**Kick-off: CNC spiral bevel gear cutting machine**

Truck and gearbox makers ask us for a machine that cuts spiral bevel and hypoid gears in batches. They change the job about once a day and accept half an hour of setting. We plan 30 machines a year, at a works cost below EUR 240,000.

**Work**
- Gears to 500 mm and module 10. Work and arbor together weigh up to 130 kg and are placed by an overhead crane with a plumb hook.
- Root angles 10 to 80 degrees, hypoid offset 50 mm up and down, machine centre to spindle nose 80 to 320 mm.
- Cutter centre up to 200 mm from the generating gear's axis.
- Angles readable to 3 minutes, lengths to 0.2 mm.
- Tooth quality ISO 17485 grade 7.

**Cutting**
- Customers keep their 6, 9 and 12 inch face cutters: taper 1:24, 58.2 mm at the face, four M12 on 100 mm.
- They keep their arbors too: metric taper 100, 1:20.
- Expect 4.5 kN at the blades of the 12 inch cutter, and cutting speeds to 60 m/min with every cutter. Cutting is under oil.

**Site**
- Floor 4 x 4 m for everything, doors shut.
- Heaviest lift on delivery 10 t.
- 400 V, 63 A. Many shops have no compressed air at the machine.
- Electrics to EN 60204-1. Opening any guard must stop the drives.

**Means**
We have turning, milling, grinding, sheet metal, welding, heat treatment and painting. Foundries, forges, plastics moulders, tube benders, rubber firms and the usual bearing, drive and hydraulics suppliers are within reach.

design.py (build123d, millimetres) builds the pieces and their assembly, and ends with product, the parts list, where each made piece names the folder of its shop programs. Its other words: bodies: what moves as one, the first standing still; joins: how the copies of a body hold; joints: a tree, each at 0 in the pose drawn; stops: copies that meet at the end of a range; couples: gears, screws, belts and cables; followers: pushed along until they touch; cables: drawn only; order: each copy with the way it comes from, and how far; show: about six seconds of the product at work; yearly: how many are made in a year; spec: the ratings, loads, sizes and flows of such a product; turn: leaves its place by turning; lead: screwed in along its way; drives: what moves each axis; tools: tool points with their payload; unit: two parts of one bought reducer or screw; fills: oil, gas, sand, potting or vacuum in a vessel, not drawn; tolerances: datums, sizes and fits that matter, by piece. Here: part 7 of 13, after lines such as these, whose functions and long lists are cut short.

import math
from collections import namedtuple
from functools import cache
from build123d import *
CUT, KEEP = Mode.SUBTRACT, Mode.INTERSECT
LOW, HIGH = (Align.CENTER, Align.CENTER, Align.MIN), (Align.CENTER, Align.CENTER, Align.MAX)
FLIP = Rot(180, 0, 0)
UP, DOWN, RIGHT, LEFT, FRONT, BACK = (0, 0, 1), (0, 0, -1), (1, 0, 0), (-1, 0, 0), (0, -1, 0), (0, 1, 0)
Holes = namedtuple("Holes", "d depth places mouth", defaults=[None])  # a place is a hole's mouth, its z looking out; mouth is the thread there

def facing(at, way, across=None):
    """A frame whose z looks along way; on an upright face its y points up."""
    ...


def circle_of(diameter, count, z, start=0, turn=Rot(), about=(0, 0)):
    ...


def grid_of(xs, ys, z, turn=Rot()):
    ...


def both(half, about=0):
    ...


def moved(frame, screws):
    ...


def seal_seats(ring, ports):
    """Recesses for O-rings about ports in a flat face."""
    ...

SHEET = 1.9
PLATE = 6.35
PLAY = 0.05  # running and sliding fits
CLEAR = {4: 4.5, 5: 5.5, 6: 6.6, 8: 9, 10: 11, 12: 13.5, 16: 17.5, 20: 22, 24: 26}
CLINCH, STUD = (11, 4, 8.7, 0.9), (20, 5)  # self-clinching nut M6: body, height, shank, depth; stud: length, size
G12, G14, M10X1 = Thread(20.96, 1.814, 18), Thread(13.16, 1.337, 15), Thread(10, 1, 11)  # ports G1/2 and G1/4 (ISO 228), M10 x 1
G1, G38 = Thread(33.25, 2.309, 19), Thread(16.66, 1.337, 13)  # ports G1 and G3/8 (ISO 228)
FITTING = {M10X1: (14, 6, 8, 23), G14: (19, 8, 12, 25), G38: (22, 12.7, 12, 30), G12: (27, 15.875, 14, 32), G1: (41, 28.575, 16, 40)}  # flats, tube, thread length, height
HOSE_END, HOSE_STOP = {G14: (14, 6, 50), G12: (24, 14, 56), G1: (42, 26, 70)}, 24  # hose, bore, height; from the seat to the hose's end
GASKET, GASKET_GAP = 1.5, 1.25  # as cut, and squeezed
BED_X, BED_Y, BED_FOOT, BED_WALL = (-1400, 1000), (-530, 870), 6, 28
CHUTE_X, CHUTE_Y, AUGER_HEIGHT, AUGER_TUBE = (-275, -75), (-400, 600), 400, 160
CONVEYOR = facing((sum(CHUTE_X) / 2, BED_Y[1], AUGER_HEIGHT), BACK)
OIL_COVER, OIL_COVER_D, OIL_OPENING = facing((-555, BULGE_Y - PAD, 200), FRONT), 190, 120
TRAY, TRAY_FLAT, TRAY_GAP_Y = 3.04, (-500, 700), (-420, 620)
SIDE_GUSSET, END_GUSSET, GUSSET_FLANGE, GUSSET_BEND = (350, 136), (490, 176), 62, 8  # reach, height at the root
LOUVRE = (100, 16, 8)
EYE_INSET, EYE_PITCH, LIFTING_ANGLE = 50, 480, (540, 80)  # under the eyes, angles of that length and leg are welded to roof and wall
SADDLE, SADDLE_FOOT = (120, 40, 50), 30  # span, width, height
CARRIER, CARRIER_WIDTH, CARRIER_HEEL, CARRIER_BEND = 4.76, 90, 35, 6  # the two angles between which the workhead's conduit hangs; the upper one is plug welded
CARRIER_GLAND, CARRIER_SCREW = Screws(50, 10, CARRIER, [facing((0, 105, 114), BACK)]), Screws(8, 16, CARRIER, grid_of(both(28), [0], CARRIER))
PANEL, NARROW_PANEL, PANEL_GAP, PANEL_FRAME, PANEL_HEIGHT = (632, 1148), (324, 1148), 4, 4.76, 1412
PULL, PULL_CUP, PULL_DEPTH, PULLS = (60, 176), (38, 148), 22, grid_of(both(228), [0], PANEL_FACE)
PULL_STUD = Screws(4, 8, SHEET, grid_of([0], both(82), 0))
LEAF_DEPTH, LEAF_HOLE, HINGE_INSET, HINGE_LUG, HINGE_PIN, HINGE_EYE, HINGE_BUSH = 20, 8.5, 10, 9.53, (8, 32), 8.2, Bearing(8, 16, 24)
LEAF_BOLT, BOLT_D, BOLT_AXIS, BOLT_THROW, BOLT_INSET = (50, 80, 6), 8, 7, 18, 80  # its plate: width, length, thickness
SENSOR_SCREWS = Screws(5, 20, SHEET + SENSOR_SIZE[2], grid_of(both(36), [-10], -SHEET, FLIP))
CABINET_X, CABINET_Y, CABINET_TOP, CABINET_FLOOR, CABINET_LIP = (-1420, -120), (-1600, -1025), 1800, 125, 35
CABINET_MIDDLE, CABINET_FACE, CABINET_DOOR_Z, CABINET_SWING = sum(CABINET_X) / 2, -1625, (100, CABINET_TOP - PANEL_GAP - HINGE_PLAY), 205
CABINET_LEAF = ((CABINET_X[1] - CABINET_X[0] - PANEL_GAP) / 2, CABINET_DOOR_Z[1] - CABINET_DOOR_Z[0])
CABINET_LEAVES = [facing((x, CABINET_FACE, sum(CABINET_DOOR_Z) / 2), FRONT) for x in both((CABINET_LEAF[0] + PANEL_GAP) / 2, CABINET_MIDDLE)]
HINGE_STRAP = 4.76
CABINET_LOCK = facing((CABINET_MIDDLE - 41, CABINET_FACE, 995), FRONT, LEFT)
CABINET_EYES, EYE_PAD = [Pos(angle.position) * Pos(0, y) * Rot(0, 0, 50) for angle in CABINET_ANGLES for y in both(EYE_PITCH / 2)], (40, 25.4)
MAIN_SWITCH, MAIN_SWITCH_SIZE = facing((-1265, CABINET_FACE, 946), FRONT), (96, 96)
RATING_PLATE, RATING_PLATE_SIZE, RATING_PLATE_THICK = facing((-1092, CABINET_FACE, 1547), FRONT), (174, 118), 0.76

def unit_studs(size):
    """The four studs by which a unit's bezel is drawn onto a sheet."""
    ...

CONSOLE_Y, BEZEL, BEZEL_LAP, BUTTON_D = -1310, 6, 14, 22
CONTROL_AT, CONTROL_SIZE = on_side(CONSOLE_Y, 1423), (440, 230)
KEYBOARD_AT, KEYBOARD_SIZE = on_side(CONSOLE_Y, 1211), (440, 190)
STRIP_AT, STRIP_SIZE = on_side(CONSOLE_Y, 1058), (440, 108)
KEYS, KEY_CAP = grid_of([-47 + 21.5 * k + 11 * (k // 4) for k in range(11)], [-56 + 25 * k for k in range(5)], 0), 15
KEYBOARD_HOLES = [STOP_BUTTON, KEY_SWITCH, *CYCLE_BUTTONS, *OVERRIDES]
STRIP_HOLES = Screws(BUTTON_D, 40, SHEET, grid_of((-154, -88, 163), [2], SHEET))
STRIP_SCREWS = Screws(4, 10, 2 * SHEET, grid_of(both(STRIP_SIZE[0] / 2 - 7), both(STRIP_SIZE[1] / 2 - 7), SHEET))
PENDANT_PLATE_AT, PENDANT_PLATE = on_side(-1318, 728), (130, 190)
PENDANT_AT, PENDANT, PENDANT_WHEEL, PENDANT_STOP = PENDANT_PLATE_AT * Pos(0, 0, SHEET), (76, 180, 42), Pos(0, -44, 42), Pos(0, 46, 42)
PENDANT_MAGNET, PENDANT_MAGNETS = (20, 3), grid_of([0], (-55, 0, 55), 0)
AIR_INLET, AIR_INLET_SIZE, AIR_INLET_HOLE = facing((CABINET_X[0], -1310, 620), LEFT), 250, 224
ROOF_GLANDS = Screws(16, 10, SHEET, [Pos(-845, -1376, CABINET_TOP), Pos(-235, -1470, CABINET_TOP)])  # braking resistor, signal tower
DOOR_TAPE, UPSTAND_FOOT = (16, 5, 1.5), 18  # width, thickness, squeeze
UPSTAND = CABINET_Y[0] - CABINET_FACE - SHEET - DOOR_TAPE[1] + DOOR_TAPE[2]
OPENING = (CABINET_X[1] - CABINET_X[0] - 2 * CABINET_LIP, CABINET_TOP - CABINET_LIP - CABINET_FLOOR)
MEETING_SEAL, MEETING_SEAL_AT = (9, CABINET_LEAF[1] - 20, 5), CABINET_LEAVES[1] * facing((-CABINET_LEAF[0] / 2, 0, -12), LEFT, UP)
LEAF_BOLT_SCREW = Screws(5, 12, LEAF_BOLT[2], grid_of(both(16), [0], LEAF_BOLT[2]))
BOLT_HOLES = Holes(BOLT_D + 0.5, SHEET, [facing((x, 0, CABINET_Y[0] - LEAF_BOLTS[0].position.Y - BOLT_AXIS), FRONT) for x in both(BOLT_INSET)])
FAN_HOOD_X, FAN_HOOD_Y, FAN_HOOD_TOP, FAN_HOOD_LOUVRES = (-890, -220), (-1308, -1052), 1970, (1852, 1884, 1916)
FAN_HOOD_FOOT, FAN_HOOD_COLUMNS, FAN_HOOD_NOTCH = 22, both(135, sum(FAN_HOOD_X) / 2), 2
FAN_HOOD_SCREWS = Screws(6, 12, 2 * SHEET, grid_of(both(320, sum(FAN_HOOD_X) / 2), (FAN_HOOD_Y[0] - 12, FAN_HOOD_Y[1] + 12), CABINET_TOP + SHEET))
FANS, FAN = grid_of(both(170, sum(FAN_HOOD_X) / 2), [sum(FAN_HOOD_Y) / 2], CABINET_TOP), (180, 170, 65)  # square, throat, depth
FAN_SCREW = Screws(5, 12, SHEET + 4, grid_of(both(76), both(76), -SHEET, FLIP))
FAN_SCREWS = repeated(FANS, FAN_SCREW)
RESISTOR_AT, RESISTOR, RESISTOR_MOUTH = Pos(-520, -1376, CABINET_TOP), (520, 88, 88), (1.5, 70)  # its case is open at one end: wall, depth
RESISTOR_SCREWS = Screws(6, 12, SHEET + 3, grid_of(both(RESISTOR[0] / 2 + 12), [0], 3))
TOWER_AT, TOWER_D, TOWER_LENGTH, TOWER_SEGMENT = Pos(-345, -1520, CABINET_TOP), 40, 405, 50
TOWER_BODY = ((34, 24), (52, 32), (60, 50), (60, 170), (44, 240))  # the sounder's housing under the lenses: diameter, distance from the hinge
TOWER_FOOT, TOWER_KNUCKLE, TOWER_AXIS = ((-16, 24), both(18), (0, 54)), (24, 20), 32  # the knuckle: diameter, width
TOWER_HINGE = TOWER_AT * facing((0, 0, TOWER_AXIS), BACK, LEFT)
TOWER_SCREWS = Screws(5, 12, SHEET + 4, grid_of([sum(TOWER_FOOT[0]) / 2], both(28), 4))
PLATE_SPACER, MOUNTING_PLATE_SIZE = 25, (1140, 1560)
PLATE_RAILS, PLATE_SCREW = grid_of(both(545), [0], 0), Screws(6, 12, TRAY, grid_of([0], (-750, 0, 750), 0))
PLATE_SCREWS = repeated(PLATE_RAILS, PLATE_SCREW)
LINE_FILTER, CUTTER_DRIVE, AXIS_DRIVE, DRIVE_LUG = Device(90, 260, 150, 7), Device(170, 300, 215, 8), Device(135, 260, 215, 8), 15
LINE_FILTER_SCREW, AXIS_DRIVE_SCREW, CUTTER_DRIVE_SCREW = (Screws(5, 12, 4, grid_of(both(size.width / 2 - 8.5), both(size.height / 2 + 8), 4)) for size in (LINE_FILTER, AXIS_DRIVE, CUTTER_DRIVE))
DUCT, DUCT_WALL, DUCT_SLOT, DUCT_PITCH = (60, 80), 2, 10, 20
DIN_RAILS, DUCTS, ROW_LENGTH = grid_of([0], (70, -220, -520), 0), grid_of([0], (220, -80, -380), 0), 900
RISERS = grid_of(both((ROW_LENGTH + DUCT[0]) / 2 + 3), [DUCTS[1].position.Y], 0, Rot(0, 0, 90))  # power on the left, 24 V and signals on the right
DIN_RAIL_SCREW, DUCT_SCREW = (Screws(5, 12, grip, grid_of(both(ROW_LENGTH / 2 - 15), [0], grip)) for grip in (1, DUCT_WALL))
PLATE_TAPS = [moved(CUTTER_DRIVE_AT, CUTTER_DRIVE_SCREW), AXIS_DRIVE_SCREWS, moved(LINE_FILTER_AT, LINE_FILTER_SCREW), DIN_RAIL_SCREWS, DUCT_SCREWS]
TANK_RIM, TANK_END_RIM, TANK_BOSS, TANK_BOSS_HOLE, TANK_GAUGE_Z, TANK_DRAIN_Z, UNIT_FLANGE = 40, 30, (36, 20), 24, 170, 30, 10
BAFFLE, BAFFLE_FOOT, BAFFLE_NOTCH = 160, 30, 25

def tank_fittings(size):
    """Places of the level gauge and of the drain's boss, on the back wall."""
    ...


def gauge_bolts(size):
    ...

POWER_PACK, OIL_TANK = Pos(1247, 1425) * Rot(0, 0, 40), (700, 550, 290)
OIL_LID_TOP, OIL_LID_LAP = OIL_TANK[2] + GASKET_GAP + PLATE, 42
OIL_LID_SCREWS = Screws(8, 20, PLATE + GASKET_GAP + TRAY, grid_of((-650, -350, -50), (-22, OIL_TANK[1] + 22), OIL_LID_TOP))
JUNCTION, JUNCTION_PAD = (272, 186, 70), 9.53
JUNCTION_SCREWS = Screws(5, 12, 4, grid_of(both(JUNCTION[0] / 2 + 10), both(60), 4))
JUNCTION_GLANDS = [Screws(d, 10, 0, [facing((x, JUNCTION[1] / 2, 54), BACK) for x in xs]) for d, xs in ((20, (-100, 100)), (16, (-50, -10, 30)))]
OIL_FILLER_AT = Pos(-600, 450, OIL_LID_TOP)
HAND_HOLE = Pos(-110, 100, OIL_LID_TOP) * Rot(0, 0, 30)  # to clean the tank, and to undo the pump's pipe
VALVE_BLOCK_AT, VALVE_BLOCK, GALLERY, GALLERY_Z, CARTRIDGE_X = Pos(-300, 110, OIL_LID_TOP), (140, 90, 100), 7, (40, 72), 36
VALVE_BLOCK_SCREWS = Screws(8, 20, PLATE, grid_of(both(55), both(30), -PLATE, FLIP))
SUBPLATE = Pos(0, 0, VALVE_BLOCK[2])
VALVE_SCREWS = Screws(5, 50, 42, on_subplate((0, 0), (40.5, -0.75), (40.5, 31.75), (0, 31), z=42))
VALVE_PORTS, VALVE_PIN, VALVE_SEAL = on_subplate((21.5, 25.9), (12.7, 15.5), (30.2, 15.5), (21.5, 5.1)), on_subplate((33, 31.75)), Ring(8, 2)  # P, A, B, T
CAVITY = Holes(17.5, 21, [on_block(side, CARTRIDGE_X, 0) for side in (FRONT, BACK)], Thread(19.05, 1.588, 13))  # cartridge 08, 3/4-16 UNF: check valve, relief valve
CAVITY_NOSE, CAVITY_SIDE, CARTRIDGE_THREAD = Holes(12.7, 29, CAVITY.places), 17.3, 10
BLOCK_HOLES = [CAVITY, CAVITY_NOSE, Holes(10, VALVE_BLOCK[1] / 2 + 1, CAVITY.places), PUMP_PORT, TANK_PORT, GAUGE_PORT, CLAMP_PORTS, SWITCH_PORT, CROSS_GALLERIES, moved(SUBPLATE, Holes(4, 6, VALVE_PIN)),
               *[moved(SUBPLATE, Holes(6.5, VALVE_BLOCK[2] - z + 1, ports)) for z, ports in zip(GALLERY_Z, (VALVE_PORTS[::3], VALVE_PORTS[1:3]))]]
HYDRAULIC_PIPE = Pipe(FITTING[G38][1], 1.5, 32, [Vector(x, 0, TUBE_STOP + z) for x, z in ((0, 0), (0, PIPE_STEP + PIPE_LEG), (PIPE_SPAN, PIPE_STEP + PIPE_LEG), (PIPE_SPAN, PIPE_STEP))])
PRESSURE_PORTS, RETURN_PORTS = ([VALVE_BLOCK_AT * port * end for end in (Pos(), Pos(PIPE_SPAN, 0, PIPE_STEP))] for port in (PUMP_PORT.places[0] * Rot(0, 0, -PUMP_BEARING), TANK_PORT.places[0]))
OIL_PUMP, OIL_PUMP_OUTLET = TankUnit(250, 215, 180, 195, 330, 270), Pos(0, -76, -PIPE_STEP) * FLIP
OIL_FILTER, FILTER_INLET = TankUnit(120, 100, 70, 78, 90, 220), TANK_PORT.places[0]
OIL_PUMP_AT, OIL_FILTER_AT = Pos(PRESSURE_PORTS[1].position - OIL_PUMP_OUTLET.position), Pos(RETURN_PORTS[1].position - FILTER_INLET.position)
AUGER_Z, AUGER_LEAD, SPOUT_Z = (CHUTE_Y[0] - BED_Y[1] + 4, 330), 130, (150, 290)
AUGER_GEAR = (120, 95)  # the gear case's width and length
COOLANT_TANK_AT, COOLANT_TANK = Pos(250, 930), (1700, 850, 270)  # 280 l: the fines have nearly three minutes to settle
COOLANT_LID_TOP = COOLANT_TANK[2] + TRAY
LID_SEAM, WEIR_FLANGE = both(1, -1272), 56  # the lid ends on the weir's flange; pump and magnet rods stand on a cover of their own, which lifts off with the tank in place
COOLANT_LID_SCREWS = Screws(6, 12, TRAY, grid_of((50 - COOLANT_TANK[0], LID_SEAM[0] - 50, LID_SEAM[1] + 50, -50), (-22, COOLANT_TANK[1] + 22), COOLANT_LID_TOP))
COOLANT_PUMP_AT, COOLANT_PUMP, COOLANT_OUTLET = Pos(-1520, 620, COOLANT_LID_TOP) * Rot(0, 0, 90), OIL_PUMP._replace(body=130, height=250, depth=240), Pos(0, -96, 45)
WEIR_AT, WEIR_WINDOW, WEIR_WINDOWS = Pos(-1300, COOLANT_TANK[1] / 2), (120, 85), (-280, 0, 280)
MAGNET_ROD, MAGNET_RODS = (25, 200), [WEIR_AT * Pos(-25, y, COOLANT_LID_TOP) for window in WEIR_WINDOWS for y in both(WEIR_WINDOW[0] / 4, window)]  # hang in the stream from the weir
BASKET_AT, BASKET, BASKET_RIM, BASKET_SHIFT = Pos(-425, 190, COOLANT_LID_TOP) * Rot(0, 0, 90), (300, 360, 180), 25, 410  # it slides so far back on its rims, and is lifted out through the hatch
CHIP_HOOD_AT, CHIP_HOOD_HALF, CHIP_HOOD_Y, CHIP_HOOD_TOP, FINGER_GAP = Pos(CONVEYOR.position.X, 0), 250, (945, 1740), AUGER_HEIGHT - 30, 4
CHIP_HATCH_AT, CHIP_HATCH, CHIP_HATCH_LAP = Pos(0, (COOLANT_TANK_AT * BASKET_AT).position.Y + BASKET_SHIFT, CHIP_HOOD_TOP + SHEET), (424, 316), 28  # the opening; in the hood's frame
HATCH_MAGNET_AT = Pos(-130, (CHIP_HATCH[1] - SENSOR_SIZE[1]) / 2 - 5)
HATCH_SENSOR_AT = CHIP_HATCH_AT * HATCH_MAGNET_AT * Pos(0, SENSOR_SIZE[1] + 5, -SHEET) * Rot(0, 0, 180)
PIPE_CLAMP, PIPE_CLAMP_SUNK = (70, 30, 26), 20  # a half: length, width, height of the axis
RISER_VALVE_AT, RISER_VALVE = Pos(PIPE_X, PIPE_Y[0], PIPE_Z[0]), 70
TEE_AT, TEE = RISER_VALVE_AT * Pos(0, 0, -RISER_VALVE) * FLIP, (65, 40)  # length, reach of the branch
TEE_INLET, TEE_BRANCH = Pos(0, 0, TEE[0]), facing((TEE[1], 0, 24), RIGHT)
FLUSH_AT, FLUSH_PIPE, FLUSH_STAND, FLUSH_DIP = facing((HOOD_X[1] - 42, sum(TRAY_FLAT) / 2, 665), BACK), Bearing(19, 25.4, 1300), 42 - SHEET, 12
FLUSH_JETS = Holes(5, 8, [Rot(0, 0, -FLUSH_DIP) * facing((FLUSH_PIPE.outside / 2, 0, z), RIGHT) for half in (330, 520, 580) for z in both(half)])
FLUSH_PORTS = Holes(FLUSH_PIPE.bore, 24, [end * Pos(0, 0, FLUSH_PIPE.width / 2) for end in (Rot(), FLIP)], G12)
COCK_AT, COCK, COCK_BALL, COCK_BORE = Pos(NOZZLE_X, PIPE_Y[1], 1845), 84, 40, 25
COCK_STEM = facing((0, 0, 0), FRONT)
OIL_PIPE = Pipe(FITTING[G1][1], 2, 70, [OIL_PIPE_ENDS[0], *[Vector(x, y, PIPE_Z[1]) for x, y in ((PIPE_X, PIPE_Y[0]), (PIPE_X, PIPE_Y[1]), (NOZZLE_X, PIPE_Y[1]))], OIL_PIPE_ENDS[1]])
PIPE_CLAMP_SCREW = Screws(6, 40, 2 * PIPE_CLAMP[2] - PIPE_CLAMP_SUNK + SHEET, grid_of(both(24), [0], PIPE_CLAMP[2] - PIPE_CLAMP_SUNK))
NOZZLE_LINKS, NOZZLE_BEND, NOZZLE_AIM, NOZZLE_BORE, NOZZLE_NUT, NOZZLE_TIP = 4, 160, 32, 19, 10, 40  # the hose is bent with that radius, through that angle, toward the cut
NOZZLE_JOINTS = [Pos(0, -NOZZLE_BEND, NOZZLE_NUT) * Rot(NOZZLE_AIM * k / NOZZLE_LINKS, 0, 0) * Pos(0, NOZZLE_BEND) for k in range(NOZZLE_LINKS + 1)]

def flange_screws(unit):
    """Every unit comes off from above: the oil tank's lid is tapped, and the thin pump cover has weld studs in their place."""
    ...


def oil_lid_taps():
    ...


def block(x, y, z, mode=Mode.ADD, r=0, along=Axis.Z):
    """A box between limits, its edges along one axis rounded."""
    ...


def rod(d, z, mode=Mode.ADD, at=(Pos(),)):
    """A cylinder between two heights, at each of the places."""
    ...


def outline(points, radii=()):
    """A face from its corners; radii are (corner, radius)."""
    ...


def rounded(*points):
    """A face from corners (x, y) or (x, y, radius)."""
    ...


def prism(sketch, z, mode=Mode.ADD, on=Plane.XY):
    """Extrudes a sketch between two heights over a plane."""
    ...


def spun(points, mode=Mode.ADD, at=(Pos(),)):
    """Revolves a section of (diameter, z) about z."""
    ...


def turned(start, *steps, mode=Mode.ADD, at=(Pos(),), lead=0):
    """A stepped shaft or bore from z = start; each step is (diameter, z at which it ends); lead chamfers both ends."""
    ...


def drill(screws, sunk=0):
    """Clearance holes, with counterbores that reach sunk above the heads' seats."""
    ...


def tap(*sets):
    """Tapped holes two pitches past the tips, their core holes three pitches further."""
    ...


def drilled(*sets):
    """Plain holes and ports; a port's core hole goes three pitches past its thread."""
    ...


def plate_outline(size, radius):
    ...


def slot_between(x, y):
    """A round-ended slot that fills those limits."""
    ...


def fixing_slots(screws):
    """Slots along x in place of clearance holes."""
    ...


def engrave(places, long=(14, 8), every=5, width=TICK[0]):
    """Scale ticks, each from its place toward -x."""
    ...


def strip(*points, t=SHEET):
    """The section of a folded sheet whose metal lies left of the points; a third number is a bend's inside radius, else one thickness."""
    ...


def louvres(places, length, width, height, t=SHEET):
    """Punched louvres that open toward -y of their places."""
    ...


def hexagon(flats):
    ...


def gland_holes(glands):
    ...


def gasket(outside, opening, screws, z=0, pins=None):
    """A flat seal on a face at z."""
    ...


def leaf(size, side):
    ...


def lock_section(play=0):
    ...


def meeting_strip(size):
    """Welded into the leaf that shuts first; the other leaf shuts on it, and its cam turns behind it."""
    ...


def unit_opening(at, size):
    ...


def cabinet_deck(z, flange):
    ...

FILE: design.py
def make_cabinet_roof():
    with BuildPart() as roof:
        cabinet_deck(CABINET_TOP, CABINET_LIP)
        rod(CLEAR[16], (-SHEET, 0), CUT, CABINET_EYES)
        rod(FAN[1], (-SHEET, 0), CUT, FANS)
        gland_holes(ROOF_GLANDS)
        for screws in (FAN_HOOD_SCREWS, FAN_SCREWS, moved(RESISTOR_AT, RESISTOR_SCREWS), moved(TOWER_AT, TOWER_SCREWS)):
            drill(screws)
    return roof.part


@cache
def make_lifting_angle():
    """Leads an eye's pull into the wall, and spreads its tilt along roof and wall."""
    (length, leg), wall = LIFTING_ANGLE, EYE_INSET - SHEET
    with BuildPart() as angle:
        prism(strip((wall, -SHEET - leg), (wall, -SHEET, GUSSET_BEND), (wall - leg, -SHEET), t=PLATE), both(length / 2), on=Plane.XZ)
        rod(CLEAR[16], (-SHEET - PLATE, 0), CUT, grid_of([0], both(EYE_PITCH / 2), 0))
    return angle.part


@cache
def make_eye_pad():
    with BuildPart() as pad:
        turned(-SHEET - EYE_PAD[1], (EYE_PAD[0], -SHEET), lead=1)
        rod(16, (-SHEET - EYE_PAD[1], 0), CUT)
    return pad.part


@cache
def make_plate_rail():
    with BuildPart() as rail:
        prism(strip((60, -PLATE_SPACER), (20, -PLATE_SPACER), (20, -TRAY), (-15, -TRAY), t=TRAY), both(MOUNTING_PLATE_SIZE[1] / 2), on=Plane.XZ)
        rod(PLATE_SCREW.d, (-PLATE_SCREW.length, 0), CUT, PLATE_SCREW.places)
    return rail.part


@cache
def make_hinge_strap():
    """Lies on the roof and holds a door's upper pin."""
    with BuildPart() as strap:
        block((-60, 9), both(8), (0, HINGE_STRAP), r=6)
        rod(HINGE_EYE, (0, HINGE_STRAP), CUT)
    return strap.part


@cache
def make_hinge_angle():
    wall = CABINET_FACE + HINGE_INSET - CABINET_Y[0]
    with BuildPart() as angle:
        prism(strip((wall, 45), (wall, 0), (12, 0), t=HINGE_STRAP), both(8), on=Plane.XZ)
        rod(HINGE_EYE, (0, HINGE_STRAP), CUT)
    return angle.part


def make_left_cabinet_door():
    own = CABINET_LEAVES[0].inverse()
    with BuildPart() as door:
        leaf(CABINET_LEAF, -1)
        prism(lock_section(0.2), (-SHEET, 0), CUT, Plane(own * CABINET_LOCK))
        unit_opening(own * MAIN_SWITCH, MAIN_SWITCH_SIZE)
    return door.part


def make_right_cabinet_door():
    with BuildPart() as door:
        leaf(CABINET_LEAF, 1)
    return door.part


def make_cabinet_door_strip():
    return meeting_strip(CABINET_LEAF)


def upstand(length):
    prism(strip((0, UPSTAND), (0, 0), (UPSTAND_FOOT, 0)), both(length / 2), on=Plane.YZ)


@cache
def make_seal_post():
    with BuildPart() as post:
        upstand(OPENING[1])
    return post.part


@cache
def make_seal_rail():
    with BuildPart() as rail:
        upstand(OPENING[0] + 2 * SHEET)
        drilled(BOLT_HOLES)
        block(both(PANEL_GAP / 2 + SHEET + 1), (0, 2 * SHEET + 1), (0, UPSTAND), CUT)  # for the doors' meeting edges
    return rail.part


@cache
def make_door_tape():
    (width, thick, _), (x, y) = DOOR_TAPE, ((side + SHEET) / 2 for side in OPENING)
    with BuildPart() as tape:
        block((PANEL_GAP / 2 + 2 * SHEET, x + width / 2), both(y + width / 2), (0, thick))
        block((0, x - width / 2), both(y - width / 2), (0, thick), CUT)
    return tape.part


def make_meeting_seal():
    width, length, height = MEETING_SEAL
    with BuildPart() as seal:
        prism(rounded((-width / 2, 0), (width / 2, 0), (width / 2, height, 4), (-width / 2, height, 4)), both(length / 2), on=Plane.XZ)
    return seal.part


@cache
def make_bolt_pad():
    with BuildPart() as pad:
        prism(plate_outline(LEAF_BOLT[:2], 4), (-PLATE, 0))
        rod(LEAF_BOLT_SCREW.d, (-2 * PLATE, 0), CUT, LEAF_BOLT_SCREW.places)
    return pad.part


@cache
def make_leaf_bolt_case():
    _, length, thick = LEAF_BOLT
    with BuildPart() as case:
        prism(plate_outline(LEAF_BOLT[:2], 4), (0, thick))
        block(both(BOLT_AXIS), both(length / 2), (0, 2 * BOLT_AXIS), r=2, along=Axis.Y)
        rod(BOLT_D + 0.2, both(length / 2), CUT, [facing((0, 0, BOLT_AXIS), BACK)])
        block(both(2.6), (-BOLT_THROW - 2.5, 2.5), (BOLT_AXIS, 2 * BOLT_AXIS), CUT)
        drill(LEAF_BOLT_SCREW)
    return case.part


@cache
def make_leaf_bolt():
    with BuildPart() as bolt:
        turned(-20, (BOLT_D, LEAF_BOLT[1] / 2 + 24), at=[facing((0, 0, BOLT_AXIS), BACK)], lead=2)
        turned(BOLT_AXIS, (5, 2 * BOLT_AXIS + 4), (14, 2 * BOLT_AXIS + 14), lead=1)
    return bolt.part


def make_fan_hood():
    (front, back), foot = FAN_HOOD_Y, CABINET_TOP + SHEET
    with BuildPart() as hood:
        prism(strip((back + FAN_HOOD_FOOT, foot), (back, foot), (back, FAN_HOOD_TOP), (front, FAN_HOOD_TOP), (front, foot), (front - FAN_HOOD_FOOT, foot)), FAN_HOOD_X, on=Plane.YZ)
        louvres([facing((x, y, z), side) for x in FAN_HOOD_COLUMNS for y, side in zip(FAN_HOOD_Y, (FRONT, BACK)) for z in FAN_HOOD_LOUVRES], *LOUVRE)
        drill(FAN_HOOD_SCREWS)
    return hood.part


@cache
def make_fan_hood_end():
    half = (FAN_HOOD_Y[1] - FAN_HOOD_Y[0]) / 2 - SHEET
    with BuildPart() as end:
        block(both(half), (CABINET_TOP, FAN_HOOD_TOP - SHEET), (-SHEET, 0))
        chamfer(end.edges().filter_by(Axis.Z).group_by(Axis.Y)[-1], FAN_HOOD_NOTCH)
        louvres(grid_of([0], FAN_HOOD_LOUVRES, 0), *LOUVRE)
    return end.part


@cache
def make_cabinet_fan():
    square, throat, depth = FAN
    with BuildPart() as fan:
        prism(plate_outline((square, square), 10), (0, 4))
        rod(throat + 6, (0, depth))
        rod(throat, (0, depth), CUT)
        rod(80, (4, depth - 4))
        with Locations(*circle_of(throat / 2 + 38, 5, depth / 2, turn=Rot(35, 0, 0))):
            Box(48, 26, 2)
        drill(FAN_SCREW)
    return fan.part


def make_braking_resistor():
    (length, width, height), (wall, depth) = RESISTOR, RESISTOR_MOUTH
    with BuildPart() as resistor:
        block(both(length / 2), both(width / 2), (0, height), r=4, along=Axis.X)
        block((length / 2 - depth, length / 2), both(width / 2 - wall), (wall, height - wall), CUT, r=4 - wall, along=Axis.X)
        block(both(length / 2 + 22), both(20), (0, 3))
        drill(RESISTOR_SCREWS)
    return resistor.part


def make_tower_foot():
    (x, y, z), (d, width) = TOWER_FOOT, TOWER_KNUCKLE
    with BuildPart() as foot:
        block(x, both(36), (0, 4), r=12)
        prism(rounded((x[0], 0), (x[1], 0), (x[1], z[1], 14), (x[0], z[1], 14)), y, on=Plane.XZ)
        block((x[0], d / 2), both(width / 2 + PLAY), (TOWER_AXIS - d / 2, z[1]), CUT)
        rod(10, y, CUT, [TOWER_AT.inverse() * TOWER_HINGE])
        drill(TOWER_SCREWS)
    return foot.part


def make_signal_tower():
    (d, width), lenses = TOWER_KNUCKLE, TOWER_LENGTH - 3 * TOWER_SEGMENT
    segments = [step for k in range(3) for step in ((TOWER_D - 4, lenses + k * TOWER_SEGMENT + 3), (TOWER_D, lenses + (k + 1) * TOWER_SEGMENT))]
    (neck, start), *swell = TOWER_BODY
    with BuildPart() as tower:
        rod(d, both(width / 2))
        block((0, start), both(d / 2), both(width / 2))
        rod(10 - PLAY, both(TOWER_FOOT[1][1] - 1))
        revolve(rounded((start, 0), (start, neck / 2), *[(x, size / 2, 15) for size, x in swell], (lenses, TOWER_BODY[-1][0] / 2), (lenses, 0)), Axis.X)
        turned(lenses, *segments, at=[Rot(0, 90, 0)])
        fillet(tower.edges().sort_by(Axis.X)[-1], 5)
    return tower.part


def panel_unit(size, depth, bezel=BEZEL):
    """A bezel with its studs, and the case behind it."""
    prism(plate_outline(size, 4), (0, bezel))
    prism(plate_outline([side - 2 * BEZEL_LAP for side in size], 2), (-depth, 0))
    rod(4, (-8, 0), at=unit_studs(size).places)


def make_control():
    with BuildPart() as control:
        panel_unit(CONTROL_SIZE, 70)
        block((-185, 45), (-80, 90), (BEZEL - 2, BEZEL), CUT)  # screen
        with Locations(*grid_of(range(92, 200, 21), range(-84, 100, 22), BEZEL), *grid_of(range(-168, 40, 28), [-97], BEZEL), *grid_of([61], range(-70, 90, 21), BEZEL)):
            Box(KEY_CAP, KEY_CAP, 2)
        for x in both(CONTROL_SIZE[0] / 2 - 8):
            for y in both(CONTROL_SIZE[1] / 2 - 16):
                block(both(6, x), both(14, y), (BEZEL, BEZEL + 1), r=2)  # screw covers
        block((-212, -194), (-45, 55), (BEZEL, BEZEL + 1), r=3)  # flap over the card slot
    return control.part


def make_machine_panel():
    with BuildPart() as panel:
        panel_unit(KEYBOARD_SIZE, 55)
        block((-58, 201), (-67, 55), (-2, 0), CUT)
        with Locations(*KEYS):
            Box(KEY_CAP + 0.4, KEY_CAP + 0.4, BEZEL, align=LOW, mode=CUT)
        rod(BUTTON_D, (-55 - BEZEL, 0), CUT, KEYBOARD_HOLES)
    return panel.part


def make_key_mat():
    with BuildPart() as mat:
        block((-58, 201), (-67, 55), (-2, 0))
        with Locations(*KEYS):
            Box(KEY_CAP, KEY_CAP, BEZEL + 3, align=LOW)
    return mat.part


def make_button_strip():
    with BuildPart() as plate:
        prism(plate_outline(STRIP_SIZE, 4), (0, SHEET))
        gland_holes(STRIP_HOLES)
        drill(STRIP_SCREWS)
    return plate.part


@cache
def make_push_button():
    with BuildPart() as button:
        turned(-STRIP_HOLES.length, (BUTTON_D, 0), (29.5, 9), (24, 12), lead=1)
    return button.part


@cache
def make_selector(d):
    with BuildPart() as selector:
        turned(-STRIP_HOLES.length, (BUTTON_D, 0), (d, 10), lead=1)
        block(both(d / 10), both(0.42 * d), (10, 26), r=1.5)
    return selector.part


def make_stop_button_body():
    with BuildPart() as body:
        turned(-STRIP_HOLES.length, (BUTTON_D, 0), (58, 1.5), (29.5, 15))
        rod(16 + PLAY, (-10, 15), CUT)
    return body.part


def make_stop_button_head():
    with BuildPart() as head:
        turned(-2, (16, 20), (40, 36))
        fillet(head.edges().group_by(Axis.Z)[-1], 8)
    return head.part


def make_pendant_socket():
    with BuildPart() as plug:
        turned(-20, (BUTTON_D, 0), (30, 42), lead=2)
        turned(0, (26, 50), (20, 75), at=[facing((0, 0, 27), FRONT)])
    return plug.part


def make_pendant():
    with BuildPart() as case:
        prism(plate_outline(PENDANT[:2], 16), (0, PENDANT[2]))
        fillet(case.edges().group_by(Axis.Z)[-1], 5)
        turned(0, (18, 12), at=grid_of(both(17), [10], PENDANT[2]), lead=1)  # axis and step
        turned(0, (18, 20), (12, 50), at=[facing((0, -PENDANT[1] / 2, 24), FRONT)])
        rod(8 + PLAY, (-15, 0), CUT, [PENDANT_WHEEL, PENDANT_STOP])
        rod(PENDANT_MAGNET[0], (0, PENDANT_MAGNET[1]), CUT, PENDANT_MAGNETS)
    return case.part


def make_pendant_plate():
    with BuildPart() as plate:
        prism(plate_outline(PENDANT_PLATE, 12), (0, SHEET))
    return plate.part


@cache
def make_pendant_magnet():
    with BuildPart() as magnet:
        rod(PENDANT_MAGNET[0], (0, PENDANT_MAGNET[1]))
    return magnet.part


def make_pendant_wheel():
    with BuildPart() as wheel:
        turned(-15, (8, 0.5), (60, 8), (48, 22), lead=1.5)
        rod(9, (22, 36), at=[Pos(16, 0)])
        engrave(circle_of(59, 50, 8), (5, 3))
    return wheel.part


def make_pendant_stop():
    with BuildPart() as head:
        turned(-15, (8, 0), (20, 10), (32, 22), lead=2)
    return head.part


def make_main_switch():
    with BuildPart() as switch:
        panel_unit(MAIN_SWITCH_SIZE, 85, 16)
        rod(12 + PLAY, (-20, 16), CUT)
    return switch.part


def make_main_switch_handle():
    with BuildPart() as handle:
        turned(-20, (12, 16.5), (62, 28))
        block((-75, 30), both(10), (28, 52), r=8)
    return handle.part


def make_rating_plate():
    with BuildPart() as plate:
        prism(plate_outline(RATING_PLATE_SIZE, 4), (0, RATING_PLATE_THICK))
    return plate.part


def make_air_inlet():
    with BuildPart() as grille:
        prism(plate_outline([AIR_INLET_SIZE] * 2, 4), (0, BEZEL))
        prism(plate_outline([AIR_INLET_HOLE - 0.4] * 2, 2), (-25, 0))
        for side in (-1, 1):
            prism(outline([(side * (AIR_INLET_HOLE / 2 + out), z) for out, z in ((-0.2, -SHEET), (0.6, -SHEET), (-0.2, -8))]), both(60), on=Plane.XZ)  # catches
        with Locations(*grid_of([0], range(-96, 97, 16), BEZEL)):
            Box(200, 8, 20, mode=CUT)
    return grille.part


def make_mounting_plate():
    with BuildPart() as plate:
        prism(plate_outline(MOUNTING_PLATE_SIZE, 8), (-TRAY, 0))
        drill(PLATE_SCREWS)
        rod(5, (-12, 0), CUT, [place for screws in PLATE_TAPS for place in screws.places])
    return plate.part


def poles_of(size, side):
    """A device's terminals on its upper (1) or lower (-1) face."""
    return [facing(((k + 0.5) * size.width / size.poles - size.width / 2, side * size.height / 2, 7.5 + 0.35 * size.depth), (0, side, 0)) for k in range(size.poles)]


def plate_device(size, screws):
    """A case with a lug at each end, and a row of terminals underneath."""
    block(both(size.width / 2), both(size.height / 2 + DRIVE_LUG), (0, screws.grip))
    block(both(size.width / 2), both(size.height / 2), (0, size.depth))
    rod(9, (-1, 0), CUT, poles_of(size, -1))
    drill(screws)


def make_line_filter():
    with BuildPart() as case:
        plate_device(LINE_FILTER, LINE_FILTER_SCREW)
    return case.part


def servo_drive(size, screws):
    with BuildPart() as drive:
        plate_device(size, screws)
        with Locations(*grid_of(range(-50, 51, 20), [0], 38)):
            Box(12, size.height, 56, mode=CUT)  # heat sink
        with Locations(*grid_of(both(size.width / 4), both(60), size.depth)):
            Box(20, 80, 30)  # plugs
    return drive.part

@cache
def make_axis_drive():
    return servo_drive(AXIS_DRIVE, AXIS_DRIVE_SCREW)


def make_cutter_drive():
    return servo_drive(CUTTER_DRIVE, CUTTER_DRIVE_SCREW)


@cache
def make_din_rail():
    """Top-hat rail 35 x 7.5."""
    with BuildPart() as rail:
        block(both(ROW_LENGTH / 2), both(13.5), (0, 7.5))
        block(both(ROW_LENGTH / 2), both(17.5), (6.5, 7.5))
        block(both(ROW_LENGTH / 2), both(12.5), (1, 7.5), CUT)
        fixing_slots(DIN_RAIL_SCREW)
    return rail.part


@cache
def make_wire_duct():
    """Its fingers are broken out in three places, where other ducts may meet it."""
    (width, height), last = DUCT, (ROW_LENGTH // 2 // DUCT_PITCH - 1) * DUCT_PITCH
    with BuildPart() as duct:
        block(both(ROW_LENGTH / 2), both(width / 2), (0, height))
        block(both(ROW_LENGTH / 2), both(width / 2 + 0.6), (height - 2, height))  # beads for the cover
        block(both(ROW_LENGTH / 2), both(width / 2 - DUCT_WALL), (DUCT_WALL, height), CUT)
        with Locations(*grid_of(range(-last, last + 1, DUCT_PITCH), [0], 12)):
            Box(DUCT_SLOT, 2 * width, height, align=LOW, mode=CUT)
        with Locations(*grid_of([row.position.Y - RISERS[0].position.Y for row in DUCTS], [0], 12)):
            Box(2 * DUCT_PITCH, 2 * width, height, align=LOW, mode=CUT)
        fixing_slots(DUCT_SCREW)
    return duct.part


@cache
def make_duct_cover():
    width, height = DUCT
    with BuildPart() as lid:
        block(both(ROW_LENGTH / 2), both(width / 2 + 2), (height - 5, height + 2))
        block(both(ROW_LENGTH / 2), both(width / 2 + 0.6), (height - 2, height), CUT)
        block(both(ROW_LENGTH / 2), both(width / 2), (height - 5, height), CUT)
    return lid.part


@cache
def make_rail_device(size, toggle=False):
    """Snaps onto a top-hat rail 35 x 7.5."""
    width, height, depth, poles = size
    shoulder, front = 7.5 + 0.7 * depth, 7.5 + depth
    with BuildPart() as device:
        block(both(width / 2), both(height / 2), (4.5, shoulder))
        block(both(width / 2), both(0.28 * height), (7.5, front))
        block(both(width / 2), both(17.5), (6.5, 7.5), CUT)
        block(both(width / 2), both(16.9), (4.5, 6.5), CUT)
        if poles:
            rod(min(7, 0.7 * width / poles), (-5, 0), CUT, grid_of([pole.position.X for pole in poles_of(size, 1)], both(0.39 * height), shoulder))  # over the terminals' screws
        if toggle:
            block(both(0.4 * width), (0, 8), (front, front + 10))
    return device.part


# ================================================================ ways of cables and hoses
@cache
def make_cable_saddle():
    span, width, height = SADDLE
    side = [(span / 2, height), (span / 2, 0), (span / 2 + SADDLE_FOOT, 0)]
    with BuildPart() as saddle:
        prism(strip(*[(-x, z) for x, z in side[::-1]], *side), both(width / 2), on=Plane.XZ)
    return saddle.part


@cache
def make_conduit_bracket():
    _, shelf, z = CARRIER_GLAND.places[0].position
    with BuildPart() as bracket:
        prism(strip((-CARRIER_HEEL, 0), (shelf, 0, CARRIER_BEND), (shelf, z + CARRIER_WIDTH / 2), t=CARRIER), both(CARRIER_WIDTH / 2), on=Plane.YZ)
        gland_holes(CARRIER_GLAND)
        drill(CARRIER_SCREW)
    return bracket.part


def bent_pipe(size):
    start, second = size.corners[:2]
    with BuildPart() as pipe:
        with BuildLine() as path:
            FilletPolyline(*size.corners, radius=size.radius)
        with BuildSketch(Plane(start, z_dir=second - start)):
            Circle(size.d / 2)
            Circle(size.d / 2 - size.wall, mode=CUT)
        sweep(path=path.line)
    return pipe.part


# ================================================================ tanks
def trough(size, screws, holes=drill):
    length, width, height = size
    with BuildPart() as tank:
        prism(strip((-TANK_RIM, height - TRAY), (0, height - TRAY), (0, 0), (width, 0), (width, height - TRAY), (width + TANK_RIM, height - TRAY), t=TRAY), (-length, 0), on=Plane.YZ)
        rod(TANK_BOSS_HOLE, (-TRAY, 0), CUT, tank_fittings(size)[1:])
        drill(gauge_bolts(size))
        holes(screws)
    return tank.part


def trough_end(size):
    """Its rim is folded inward, under the lid's gasket."""
    _, width, height = size
    with BuildPart() as end:
        prism(strip((0, TRAY), (0, height), (-TANK_END_RIM, height), t=TRAY), both(width / 2 - TRAY), on=Plane.XZ)
        fillet(end.edges().filter_by(Axis.X).group_by(Axis.Z)[0], TRAY)
    return end.part


def baffle(size, height, flange=0):
    """A wall across a tank; its cut corners let the tank drain."""
    half = size[1] / 2 - TRAY
    prism(strip((BAFFLE_FOOT, 2 * TRAY), (0, 2 * TRAY), (0, height), *[(flange, height)] * bool(flange), t=TRAY), both(half), on=Plane.XZ)
    for side in (-1, 1):
        block(both(BAFFLE_FOOT), (side * half, side * (half - BAFFLE_NOTCH)), (0, BAFFLE_NOTCH), CUT)


def make_tank_baffle():
    with BuildPart() as plate:
        baffle(OIL_TANK, BAFFLE)
    return plate.part


@cache
def make_tank_boss():
    with BuildPart() as boss:
        turned(0, TANK_BOSS, lead=1)
        rod(G12.d, (0, TANK_BOSS[1]), CUT)  # G1/2
    return boss.part


def flange_seat(at, unit, lid):
    rod(unit.hole + 1, (-lid, 0), CUT, [at])


def tank_top_unit(unit, *wet):
    """The flange, what stands on it, and the steps of what hangs under it."""
    turned(-unit.depth, *wet, (unit.hole, GASKET_GAP), (unit.flange, UNIT_FLANGE), (0.7 * unit.body, 40), (unit.body, unit.height), lead=6)
    drill(flange_screws(unit))


def unit_gasket(unit):
    return gasket(*[Face(Wire.make_circle(d / 2)) for d in (unit.flange, unit.hole + 1)], flange_screws(unit))


def motor_lead_in(unit):
    return facing((-unit.body / 2 - 65, 0, 0.55 * unit.height), LEFT)


def pump_motor(unit):
    with Locations(*circle_of(unit.body, 24, 55)):
        Box(24, unit.body / 16, unit.height - 135, align=LOW, mode=CUT)  # cooling ribs
    block((-unit.body / 2 - 45, 0), both(45), both(45, 0.55 * unit.height), r=8, along=Axis.X)  # terminal box
    rod(24, (-20, 0), at=[motor_lead_in(unit)])


# ================================================================ hydraulic unit
def make_oil_tank():
    return trough(OIL_TANK, OIL_LID_SCREWS)


@cache
def make_oil_tank_end():
    return trough_end(OIL_TANK)


def make_oil_tank_gasket():
    length, width, height = OIL_TANK
    middle = Pos(-length / 2, width / 2)
    return gasket(middle * plate_outline((length, width + 2 * TANK_RIM), 6), middle * plate_outline((length - 2 * TANK_END_RIM, width - 2 * TRAY), 6), OIL_LID_SCREWS, height)


def make_oil_tank_lid():
    with BuildPart() as lid:
        block((-OIL_TANK[0] - OIL_LID_LAP, OIL_LID_LAP), (-OIL_LID_LAP, OIL_TANK[1] + OIL_LID_LAP), (OIL_LID_TOP - PLATE, OIL_LID_TOP), r=10)
        flange_seat(OIL_PUMP_AT, OIL_PUMP, PLATE)
        flange_seat(OIL_FILTER_AT, OIL_FILTER, PLATE)
        rod(34, (0, PLATE), CUT, PRESSURE_PORTS[:1])
        rod(TANK_BOSS_HOLE, (-PLATE, 0), CUT, [OIL_FILLER_AT])
        rod(OIL_OPENING, (-PLATE, 0), CUT, [HAND_HOLE])
        drill(OIL_LID_SCREWS)
        tap(*oil_lid_taps())
        drill(moved(VALVE_BLOCK_AT, VALVE_BLOCK_SCREWS))
    return lid.part


def make_hydraulic_pump():
    """Vane pump on a bell under its motor, with a suction strainer."""
    _, outlet, face = OIL_PUMP_OUTLET.position
    with BuildPart() as pump:
        tank_top_unit(OIL_PUMP, (64, face - 40), (30, face - 20), (120, -90))
        pump_motor(OIL_PUMP)
        prism(slot_between(both(13), (outlet - 13, 0)), (face, face + 40))
        drilled(Holes(10, 30, [OIL_PUMP_OUTLET], G38))
    return pump.part


@cache
def make_pump_gasket():
    return unit_gasket(OIL_PUMP)


def make_return_filter():
    """Its outlet tube ends under the oil."""
    with BuildPart() as housing:
        tank_top_unit(OIL_FILTER, (32, -120))
        prism(hexagon(27), (OIL_FILTER.height, OIL_FILTER.height + 12))
        rod(30, (-30, 0), at=[FILTER_INLET])
        drilled(Holes(10, FILTER_INLET.position.Y, [FILTER_INLET], G38))
        rod(16, (-OIL_FILTER.depth, FILTER_INLET.position.Z + 10), CUT)
    return housing.part


def make_filter_gasket():
    return unit_gasket(OIL_FILTER)


@cache
def make_hydraulic_pipe():
    return bent_pipe(HYDRAULIC_PIPE)


def make_valve_block():
    with BuildPart() as manifold:
        Box(*VALVE_BLOCK, align=LOW)
        for holes in BLOCK_HOLES:
            drilled(holes)
        tap(VALVE_BLOCK_SCREWS, moved(SUBPLATE, VALVE_SCREWS))
    return manifold.part


def cartridge(head):
    """Size 08: oil comes in at the nose and leaves at the side."""
    turned(1 - CAVITY_NOSE.depth, (CAVITY_NOSE.d - PLAY, -CARTRIDGE_THREAD), (CAVITY.mouth.d, 0), lead=0.6)
    prism(hexagon(22), (0, head))


def make_check_cartridge():
    with BuildPart() as valve:
        cartridge(10)
        rod(8, (-CAVITY_NOSE.depth, 4 - CAVITY_SIDE), CUT)
        rod(6, both(CAVITY_NOSE.d), CUT, [facing((0, 0, -CAVITY_SIDE), RIGHT)])
    return valve.part


def make_relief_cartridge():
    with BuildPart() as valve:
        cartridge(34)
        prism(hexagon(13), (34, 40))  # lock nut of the setting screw
        rod(8, (40, 54))
        prism(hexagon(4), (50, 54), CUT)
        rod(6, (-CAVITY_NOSE.depth, -CAVITY.depth), CUT)
    return valve.part


def make_clamp_valve():
    ports = [port * FLIP for port in VALVE_PORTS]
    with BuildPart() as valve:
        block(both(35), both(23), (0, VALVE_SCREWS.grip), r=3)
        turned(-105, (40, -37), (22, 37), (40, 105), at=[facing((0, 0, 22), RIGHT)], lead=2)
        for x in both(60):
            block(both(15, x), both(15), (30, 80), r=3)  # plugs
        rod(3, (-3, 0), at=VALVE_PIN)
        drilled(Holes(GALLERY, 15, ports))
        drilled(seal_seats(VALVE_SEAL, ports))
        drill(VALVE_SCREWS)
    return valve.part


def make_pressure_gauge():
    with BuildPart() as gauge:
        turned(-12, (G14.d, 0), (16, 22), (68, 52), lead=1)
        prism(hexagon(17), (0, 12))
        rod(60, (50, 52), CUT)
    return gauge.part


@cache
def make_junction_pad():
    with BuildPart() as pad:
        prism(plate_outline((30, 150), 4), (-JUNCTION_PAD, 0))
        rod(JUNCTION_SCREWS.d, (-JUNCTION_PAD, 0), CUT, [Pos(0, place.position.Y) for place in JUNCTION_SCREWS.places[:2]])
    return pad.part


def make_junction_box():
    width, height, depth = JUNCTION
    screws = grid_of((0, *both(width / 2 - 12)), both(height / 2 - 12), depth)
    with BuildPart() as box:
        prism(plate_outline((width, height), 6), (0, depth))
        for y in both(60):
            block(both(width / 2 + 18), both(10, y), (0, JUNCTION_SCREWS.grip))
        prism(plate_outline((width, height), 6) - plate_outline((width - 2, height - 2), 5), (depth - 3, depth - 2), CUT)  # the lid's seam
        rod(9, (-3, 0), CUT, screws)
        turned(-3, (7.5, 0), at=screws, lead=0.5)
        with Locations(*screws):
            Box(8, 1, 2, mode=CUT)
        for glands in JUNCTION_GLANDS:
            rod(glands.d, (-glands.length - 1, 0), CUT, glands.places)
        drill(JUNCTION_SCREWS)
    return box.part


# ================================================================ chip screw and cutting oil
def make_coolant_tank():
    return trough(COOLANT_TANK, COOLANT_LID_SCREWS, tap)


@cache
def make_coolant_tank_end():
    return trough_end(COOLANT_TANK)


def coolant_lid_plate(x):
    block(x, (-TANK_RIM, COOLANT_TANK[1] + TANK_RIM), (COOLANT_LID_TOP - TRAY, COOLANT_LID_TOP), r=6)
    drill(COOLANT_LID_SCREWS)


def make_coolant_tank_lid():
    with BuildPart() as lid:
        coolant_lid_plate((LID_SEAM[1], 0))
        prism(Pos(BASKET_SHIFT / 2, 0) * plate_outline((BASKET[0] + BASKET_SHIFT + 10, BASKET[1] + 10), 4), (-TRAY, 0), CUT, Plane(BASKET_AT))
    return lid.part


def make_pump_cover():
    with BuildPart() as lid:
        coolant_lid_plate((-COOLANT_TANK[0], LID_SEAM[0]))
        flange_seat(COOLANT_PUMP_AT, COOLANT_PUMP, TRAY)
        rod(MAGNET_ROD[0] + 15, (-TRAY, 0), CUT, MAGNET_RODS)
    return lid.part


def make_tank_weir():
    """Holds the sludge back and props lid and pump cover; the clear oil spills through its windows."""
    with BuildPart() as weir:
        baffle(COOLANT_TANK, COOLANT_TANK[2] - TRAY, WEIR_FLANGE)
        for y in WEIR_WINDOWS:
            block(both(BAFFLE_FOOT), both(WEIR_WINDOW[0] / 2, y), (BAFFLE - 20, BAFFLE - 20 + WEIR_WINDOW[1]), CUT, r=10, along=Axis.X)
    return weir.part


@cache
def make_magnet_rod():
    d, length = MAGNET_ROD
    with BuildPart() as magnet:
        turned(-length, (d, -TRAY), (d + 14, 0), (52, 3), (12, 25), (32, 40), lead=1)
    return magnet.part


def make_chip_hood():
    half, top, gear_case = CHIP_HOOD_HALF, CHIP_HOOD_TOP, BED_Y[1] + AUGER_Z[1] + FINGER_GAP
    with BuildPart() as hood:
        prism(strip((half, COOLANT_LID_TOP), (half, top), (-half, top), (-half, COOLANT_LID_TOP)), [-y for y in CHIP_HOOD_Y], on=Plane.XZ)
        block(both(math.sqrt((AUGER_TUBE / 2 + FINGER_GAP) ** 2 - (AUGER_HEIGHT - top) ** 2)), (BED_Y[1], gear_case), (top - SHEET, top), CUT, r=3)
        block(both(AUGER_GEAR[0] / 2 + FINGER_GAP), (BED_Y[1], gear_case + AUGER_GEAR[1]), (top - SHEET, top), CUT, r=3)
        prism(plate_outline(CHIP_HATCH, 2), (-2 * SHEET, 0), CUT, Plane(CHIP_HATCH_AT))
        rod(STUD[1], (-SHEET, 0), CUT, moved(HATCH_SENSOR_AT, SENSOR_SCREWS).places)
    return hood.part


def chip_hood_end(y):
    half, top = CHIP_HOOD_HALF - SHEET, CHIP_HOOD_TOP - SHEET
    prism(rounded((-half, COOLANT_LID_TOP), (half, COOLANT_LID_TOP), (half, top, SHEET), (-half, top, SHEET)), (-y, -y - SHEET), on=Plane.XZ)


def make_chip_hood_front():
    with BuildPart() as end:
        chip_hood_end(CHIP_HOOD_Y[0])
        rod(AUGER_TUBE + 2 * FINGER_GAP, (0, AUGER_Z[1]), CUT, [CHIP_HOOD_AT.inverse() * CONVEYOR])
    return end.part


def make_chip_hood_back():
    with BuildPart() as end:
        chip_hood_end(CHIP_HOOD_Y[1] - SHEET)
    return end.part


def make_chip_hatch():
    """Lies on the hood with its ends; its two flanges drop into the opening."""
    width, length = (side / 2 - 2 for side in CHIP_HATCH)
    with BuildPart() as hatch:
        prism(strip((length, -LEAF_DEPTH), (length, 0), (-length, 0), (-length, -LEAF_DEPTH)), both(width), on=Plane.YZ)
        block(both(width + CHIP_HATCH_LAP), both(length - 2 * SHEET - 0.5), (-SHEET, 0), r=6)
        prism(plate_outline([side + 1 for side in PULL_CUP], 4), (-SHEET, 0), CUT)
        drill(PULL_STUD)
        rod(STUD[1], (-SHEET, 0), CUT, moved(HATCH_MAGNET_AT, SENSOR_SCREWS).places)
    return hatch.part


def make_coolant_pump():
    """Its impeller hangs on a column under the motor."""
    _, outlet, face = COOLANT_OUTLET.position
    with BuildPart() as pump:
        tank_top_unit(COOLANT_PUMP, (130, 50 - COOLANT_PUMP.depth), (90, -15))
        pump_motor(COOLANT_PUMP)
        prism(slot_between(both(26), (outlet - 26, 0)), (UNIT_FLANGE, face))
        drilled(Holes(HOSE_END[G1][1], 30, [COOLANT_OUTLET], G1))
        rod(40, (-COOLANT_PUMP.depth, 25 - COOLANT_PUMP.depth), CUT)  # inlet
    return pump.part


def make_cutting_oil_pipe():
    return bent_pipe(OIL_PIPE)


@cache
def make_pipe_clamp_half():
    length, width, axis = PIPE_CLAMP
    with BuildPart() as half:
        block(both(length / 2), both(width / 2), (0.5, axis), r=4)
        rod(OIL_PIPE.d, both(width), CUT, [facing((0, 0, 0), BACK)])
        drill(PIPE_CLAMP_SCREW, PIPE_CLAMP_SUNK)
    return half.part


def make_riser_valve():
    """Keeps the pipe full while the pump stands."""
    with BuildPart() as valve:
        prism(hexagon(FITTING[G1][0]), (-RISER_VALVE, 0))
        drilled(Holes(COCK_BORE, RISER_VALVE / 2, [Pos(), Pos(0, 0, -RISER_VALVE) * FLIP], G1))
    return valve.part


def make_flush_tee():
    flats, _, length, _ = FITTING[G1]
    with BuildPart() as tee:
        rod(G1.d, (-length, 0))
        prism(hexagon(flats), (0, TEE[0]))
        rod(30, (-TEE[1], 0), at=[TEE_BRANCH])
        drilled(Holes(COCK_BORE, TEE[0] + length, [TEE_INLET], G1))
        drilled(Holes(16, TEE[1], [TEE_BRANCH], G12))
    return tee.part


def make_flush_pipe():
    bore, outside, length = FLUSH_PIPE
    with BuildPart() as pipe:
        rod(outside, both(length / 2))
        rod(bore, both(length / 2), CUT)
        drilled(FLUSH_PORTS, FLUSH_JETS)
    return pipe.part


@cache
def make_pipe_lug():
    with BuildPart() as lug:
        prism(rounded((-FLUSH_STAND, -20), (0, -20, 2), (0, 20, 2), (-FLUSH_STAND, 20)), both(PLATE / 2))
        rod(FLUSH_PIPE.outside, both(PLATE), CUT)
    return lug.part


def make_oil_cock_body():
    with BuildPart() as body:
        prism(hexagon(FITTING[G1][0]), both(COCK / 2))
        turned(-24, (COCK_BALL + 16, 24), lead=3)
        rod(24, (0, 40), at=[COCK_STEM])
        Sphere((COCK_BALL + PLAY) / 2, mode=CUT)
        rod(12 + PLAY, (0, 40), CUT, [COCK_STEM])
        turned(-COCK / 2, (G1.d, G1.depth - COCK / 2), (COCK_BORE, COCK / 2 - G1.depth), (G1.d, COCK / 2), mode=CUT)
    return body.part


def make_oil_cock_lever():
    """With its stem and ball; open while it lies along the pipe."""
    with BuildPart() as lever:
        Sphere(COCK_BALL / 2)
        rod(12, (0, 48), at=[COCK_STEM])
        prism(slot_between(both(11), (-110, 11)), (41, 46), on=Plane(COCK_STEM))
        rod(COCK_BORE, both(COCK_BALL), CUT)
    return lever.part


def make_oil_nozzle():
    """A hose of ball links that stays as it is bent."""
    flats, _, length, _ = FITTING[G1]
    with BuildPart() as nozzle:
        rod(G1.d, (-length, 0))
        prism(hexagon(flats), (0, NOZZLE_NUT))
        rod(NOZZLE_BORE, (-length, NOZZLE_NUT), CUT)
        with BuildSketch(Plane(NOZZLE_JOINTS[0])):
            Circle(NOZZLE_BORE / 2 + 3)
            Circle(NOZZLE_BORE / 2, mode=CUT)
        revolve(axis=Axis((0, -NOZZLE_BEND, NOZZLE_NUT), RIGHT), revolution_arc=NOZZLE_AIM)
        spun([(NOZZLE_BORE + 3, 1), (32, 8), (32, 14), (NOZZLE_BORE + 3, 20)], at=NOZZLE_JOINTS[:-1])
        spun([(NOZZLE_BORE, 0), (28, 0), (NOZZLE_BORE + 3, NOZZLE_TIP), (NOZZLE_BORE, NOZZLE_TIP)], at=NOZZLE_JOINTS[-1:])
    return nozzle.part
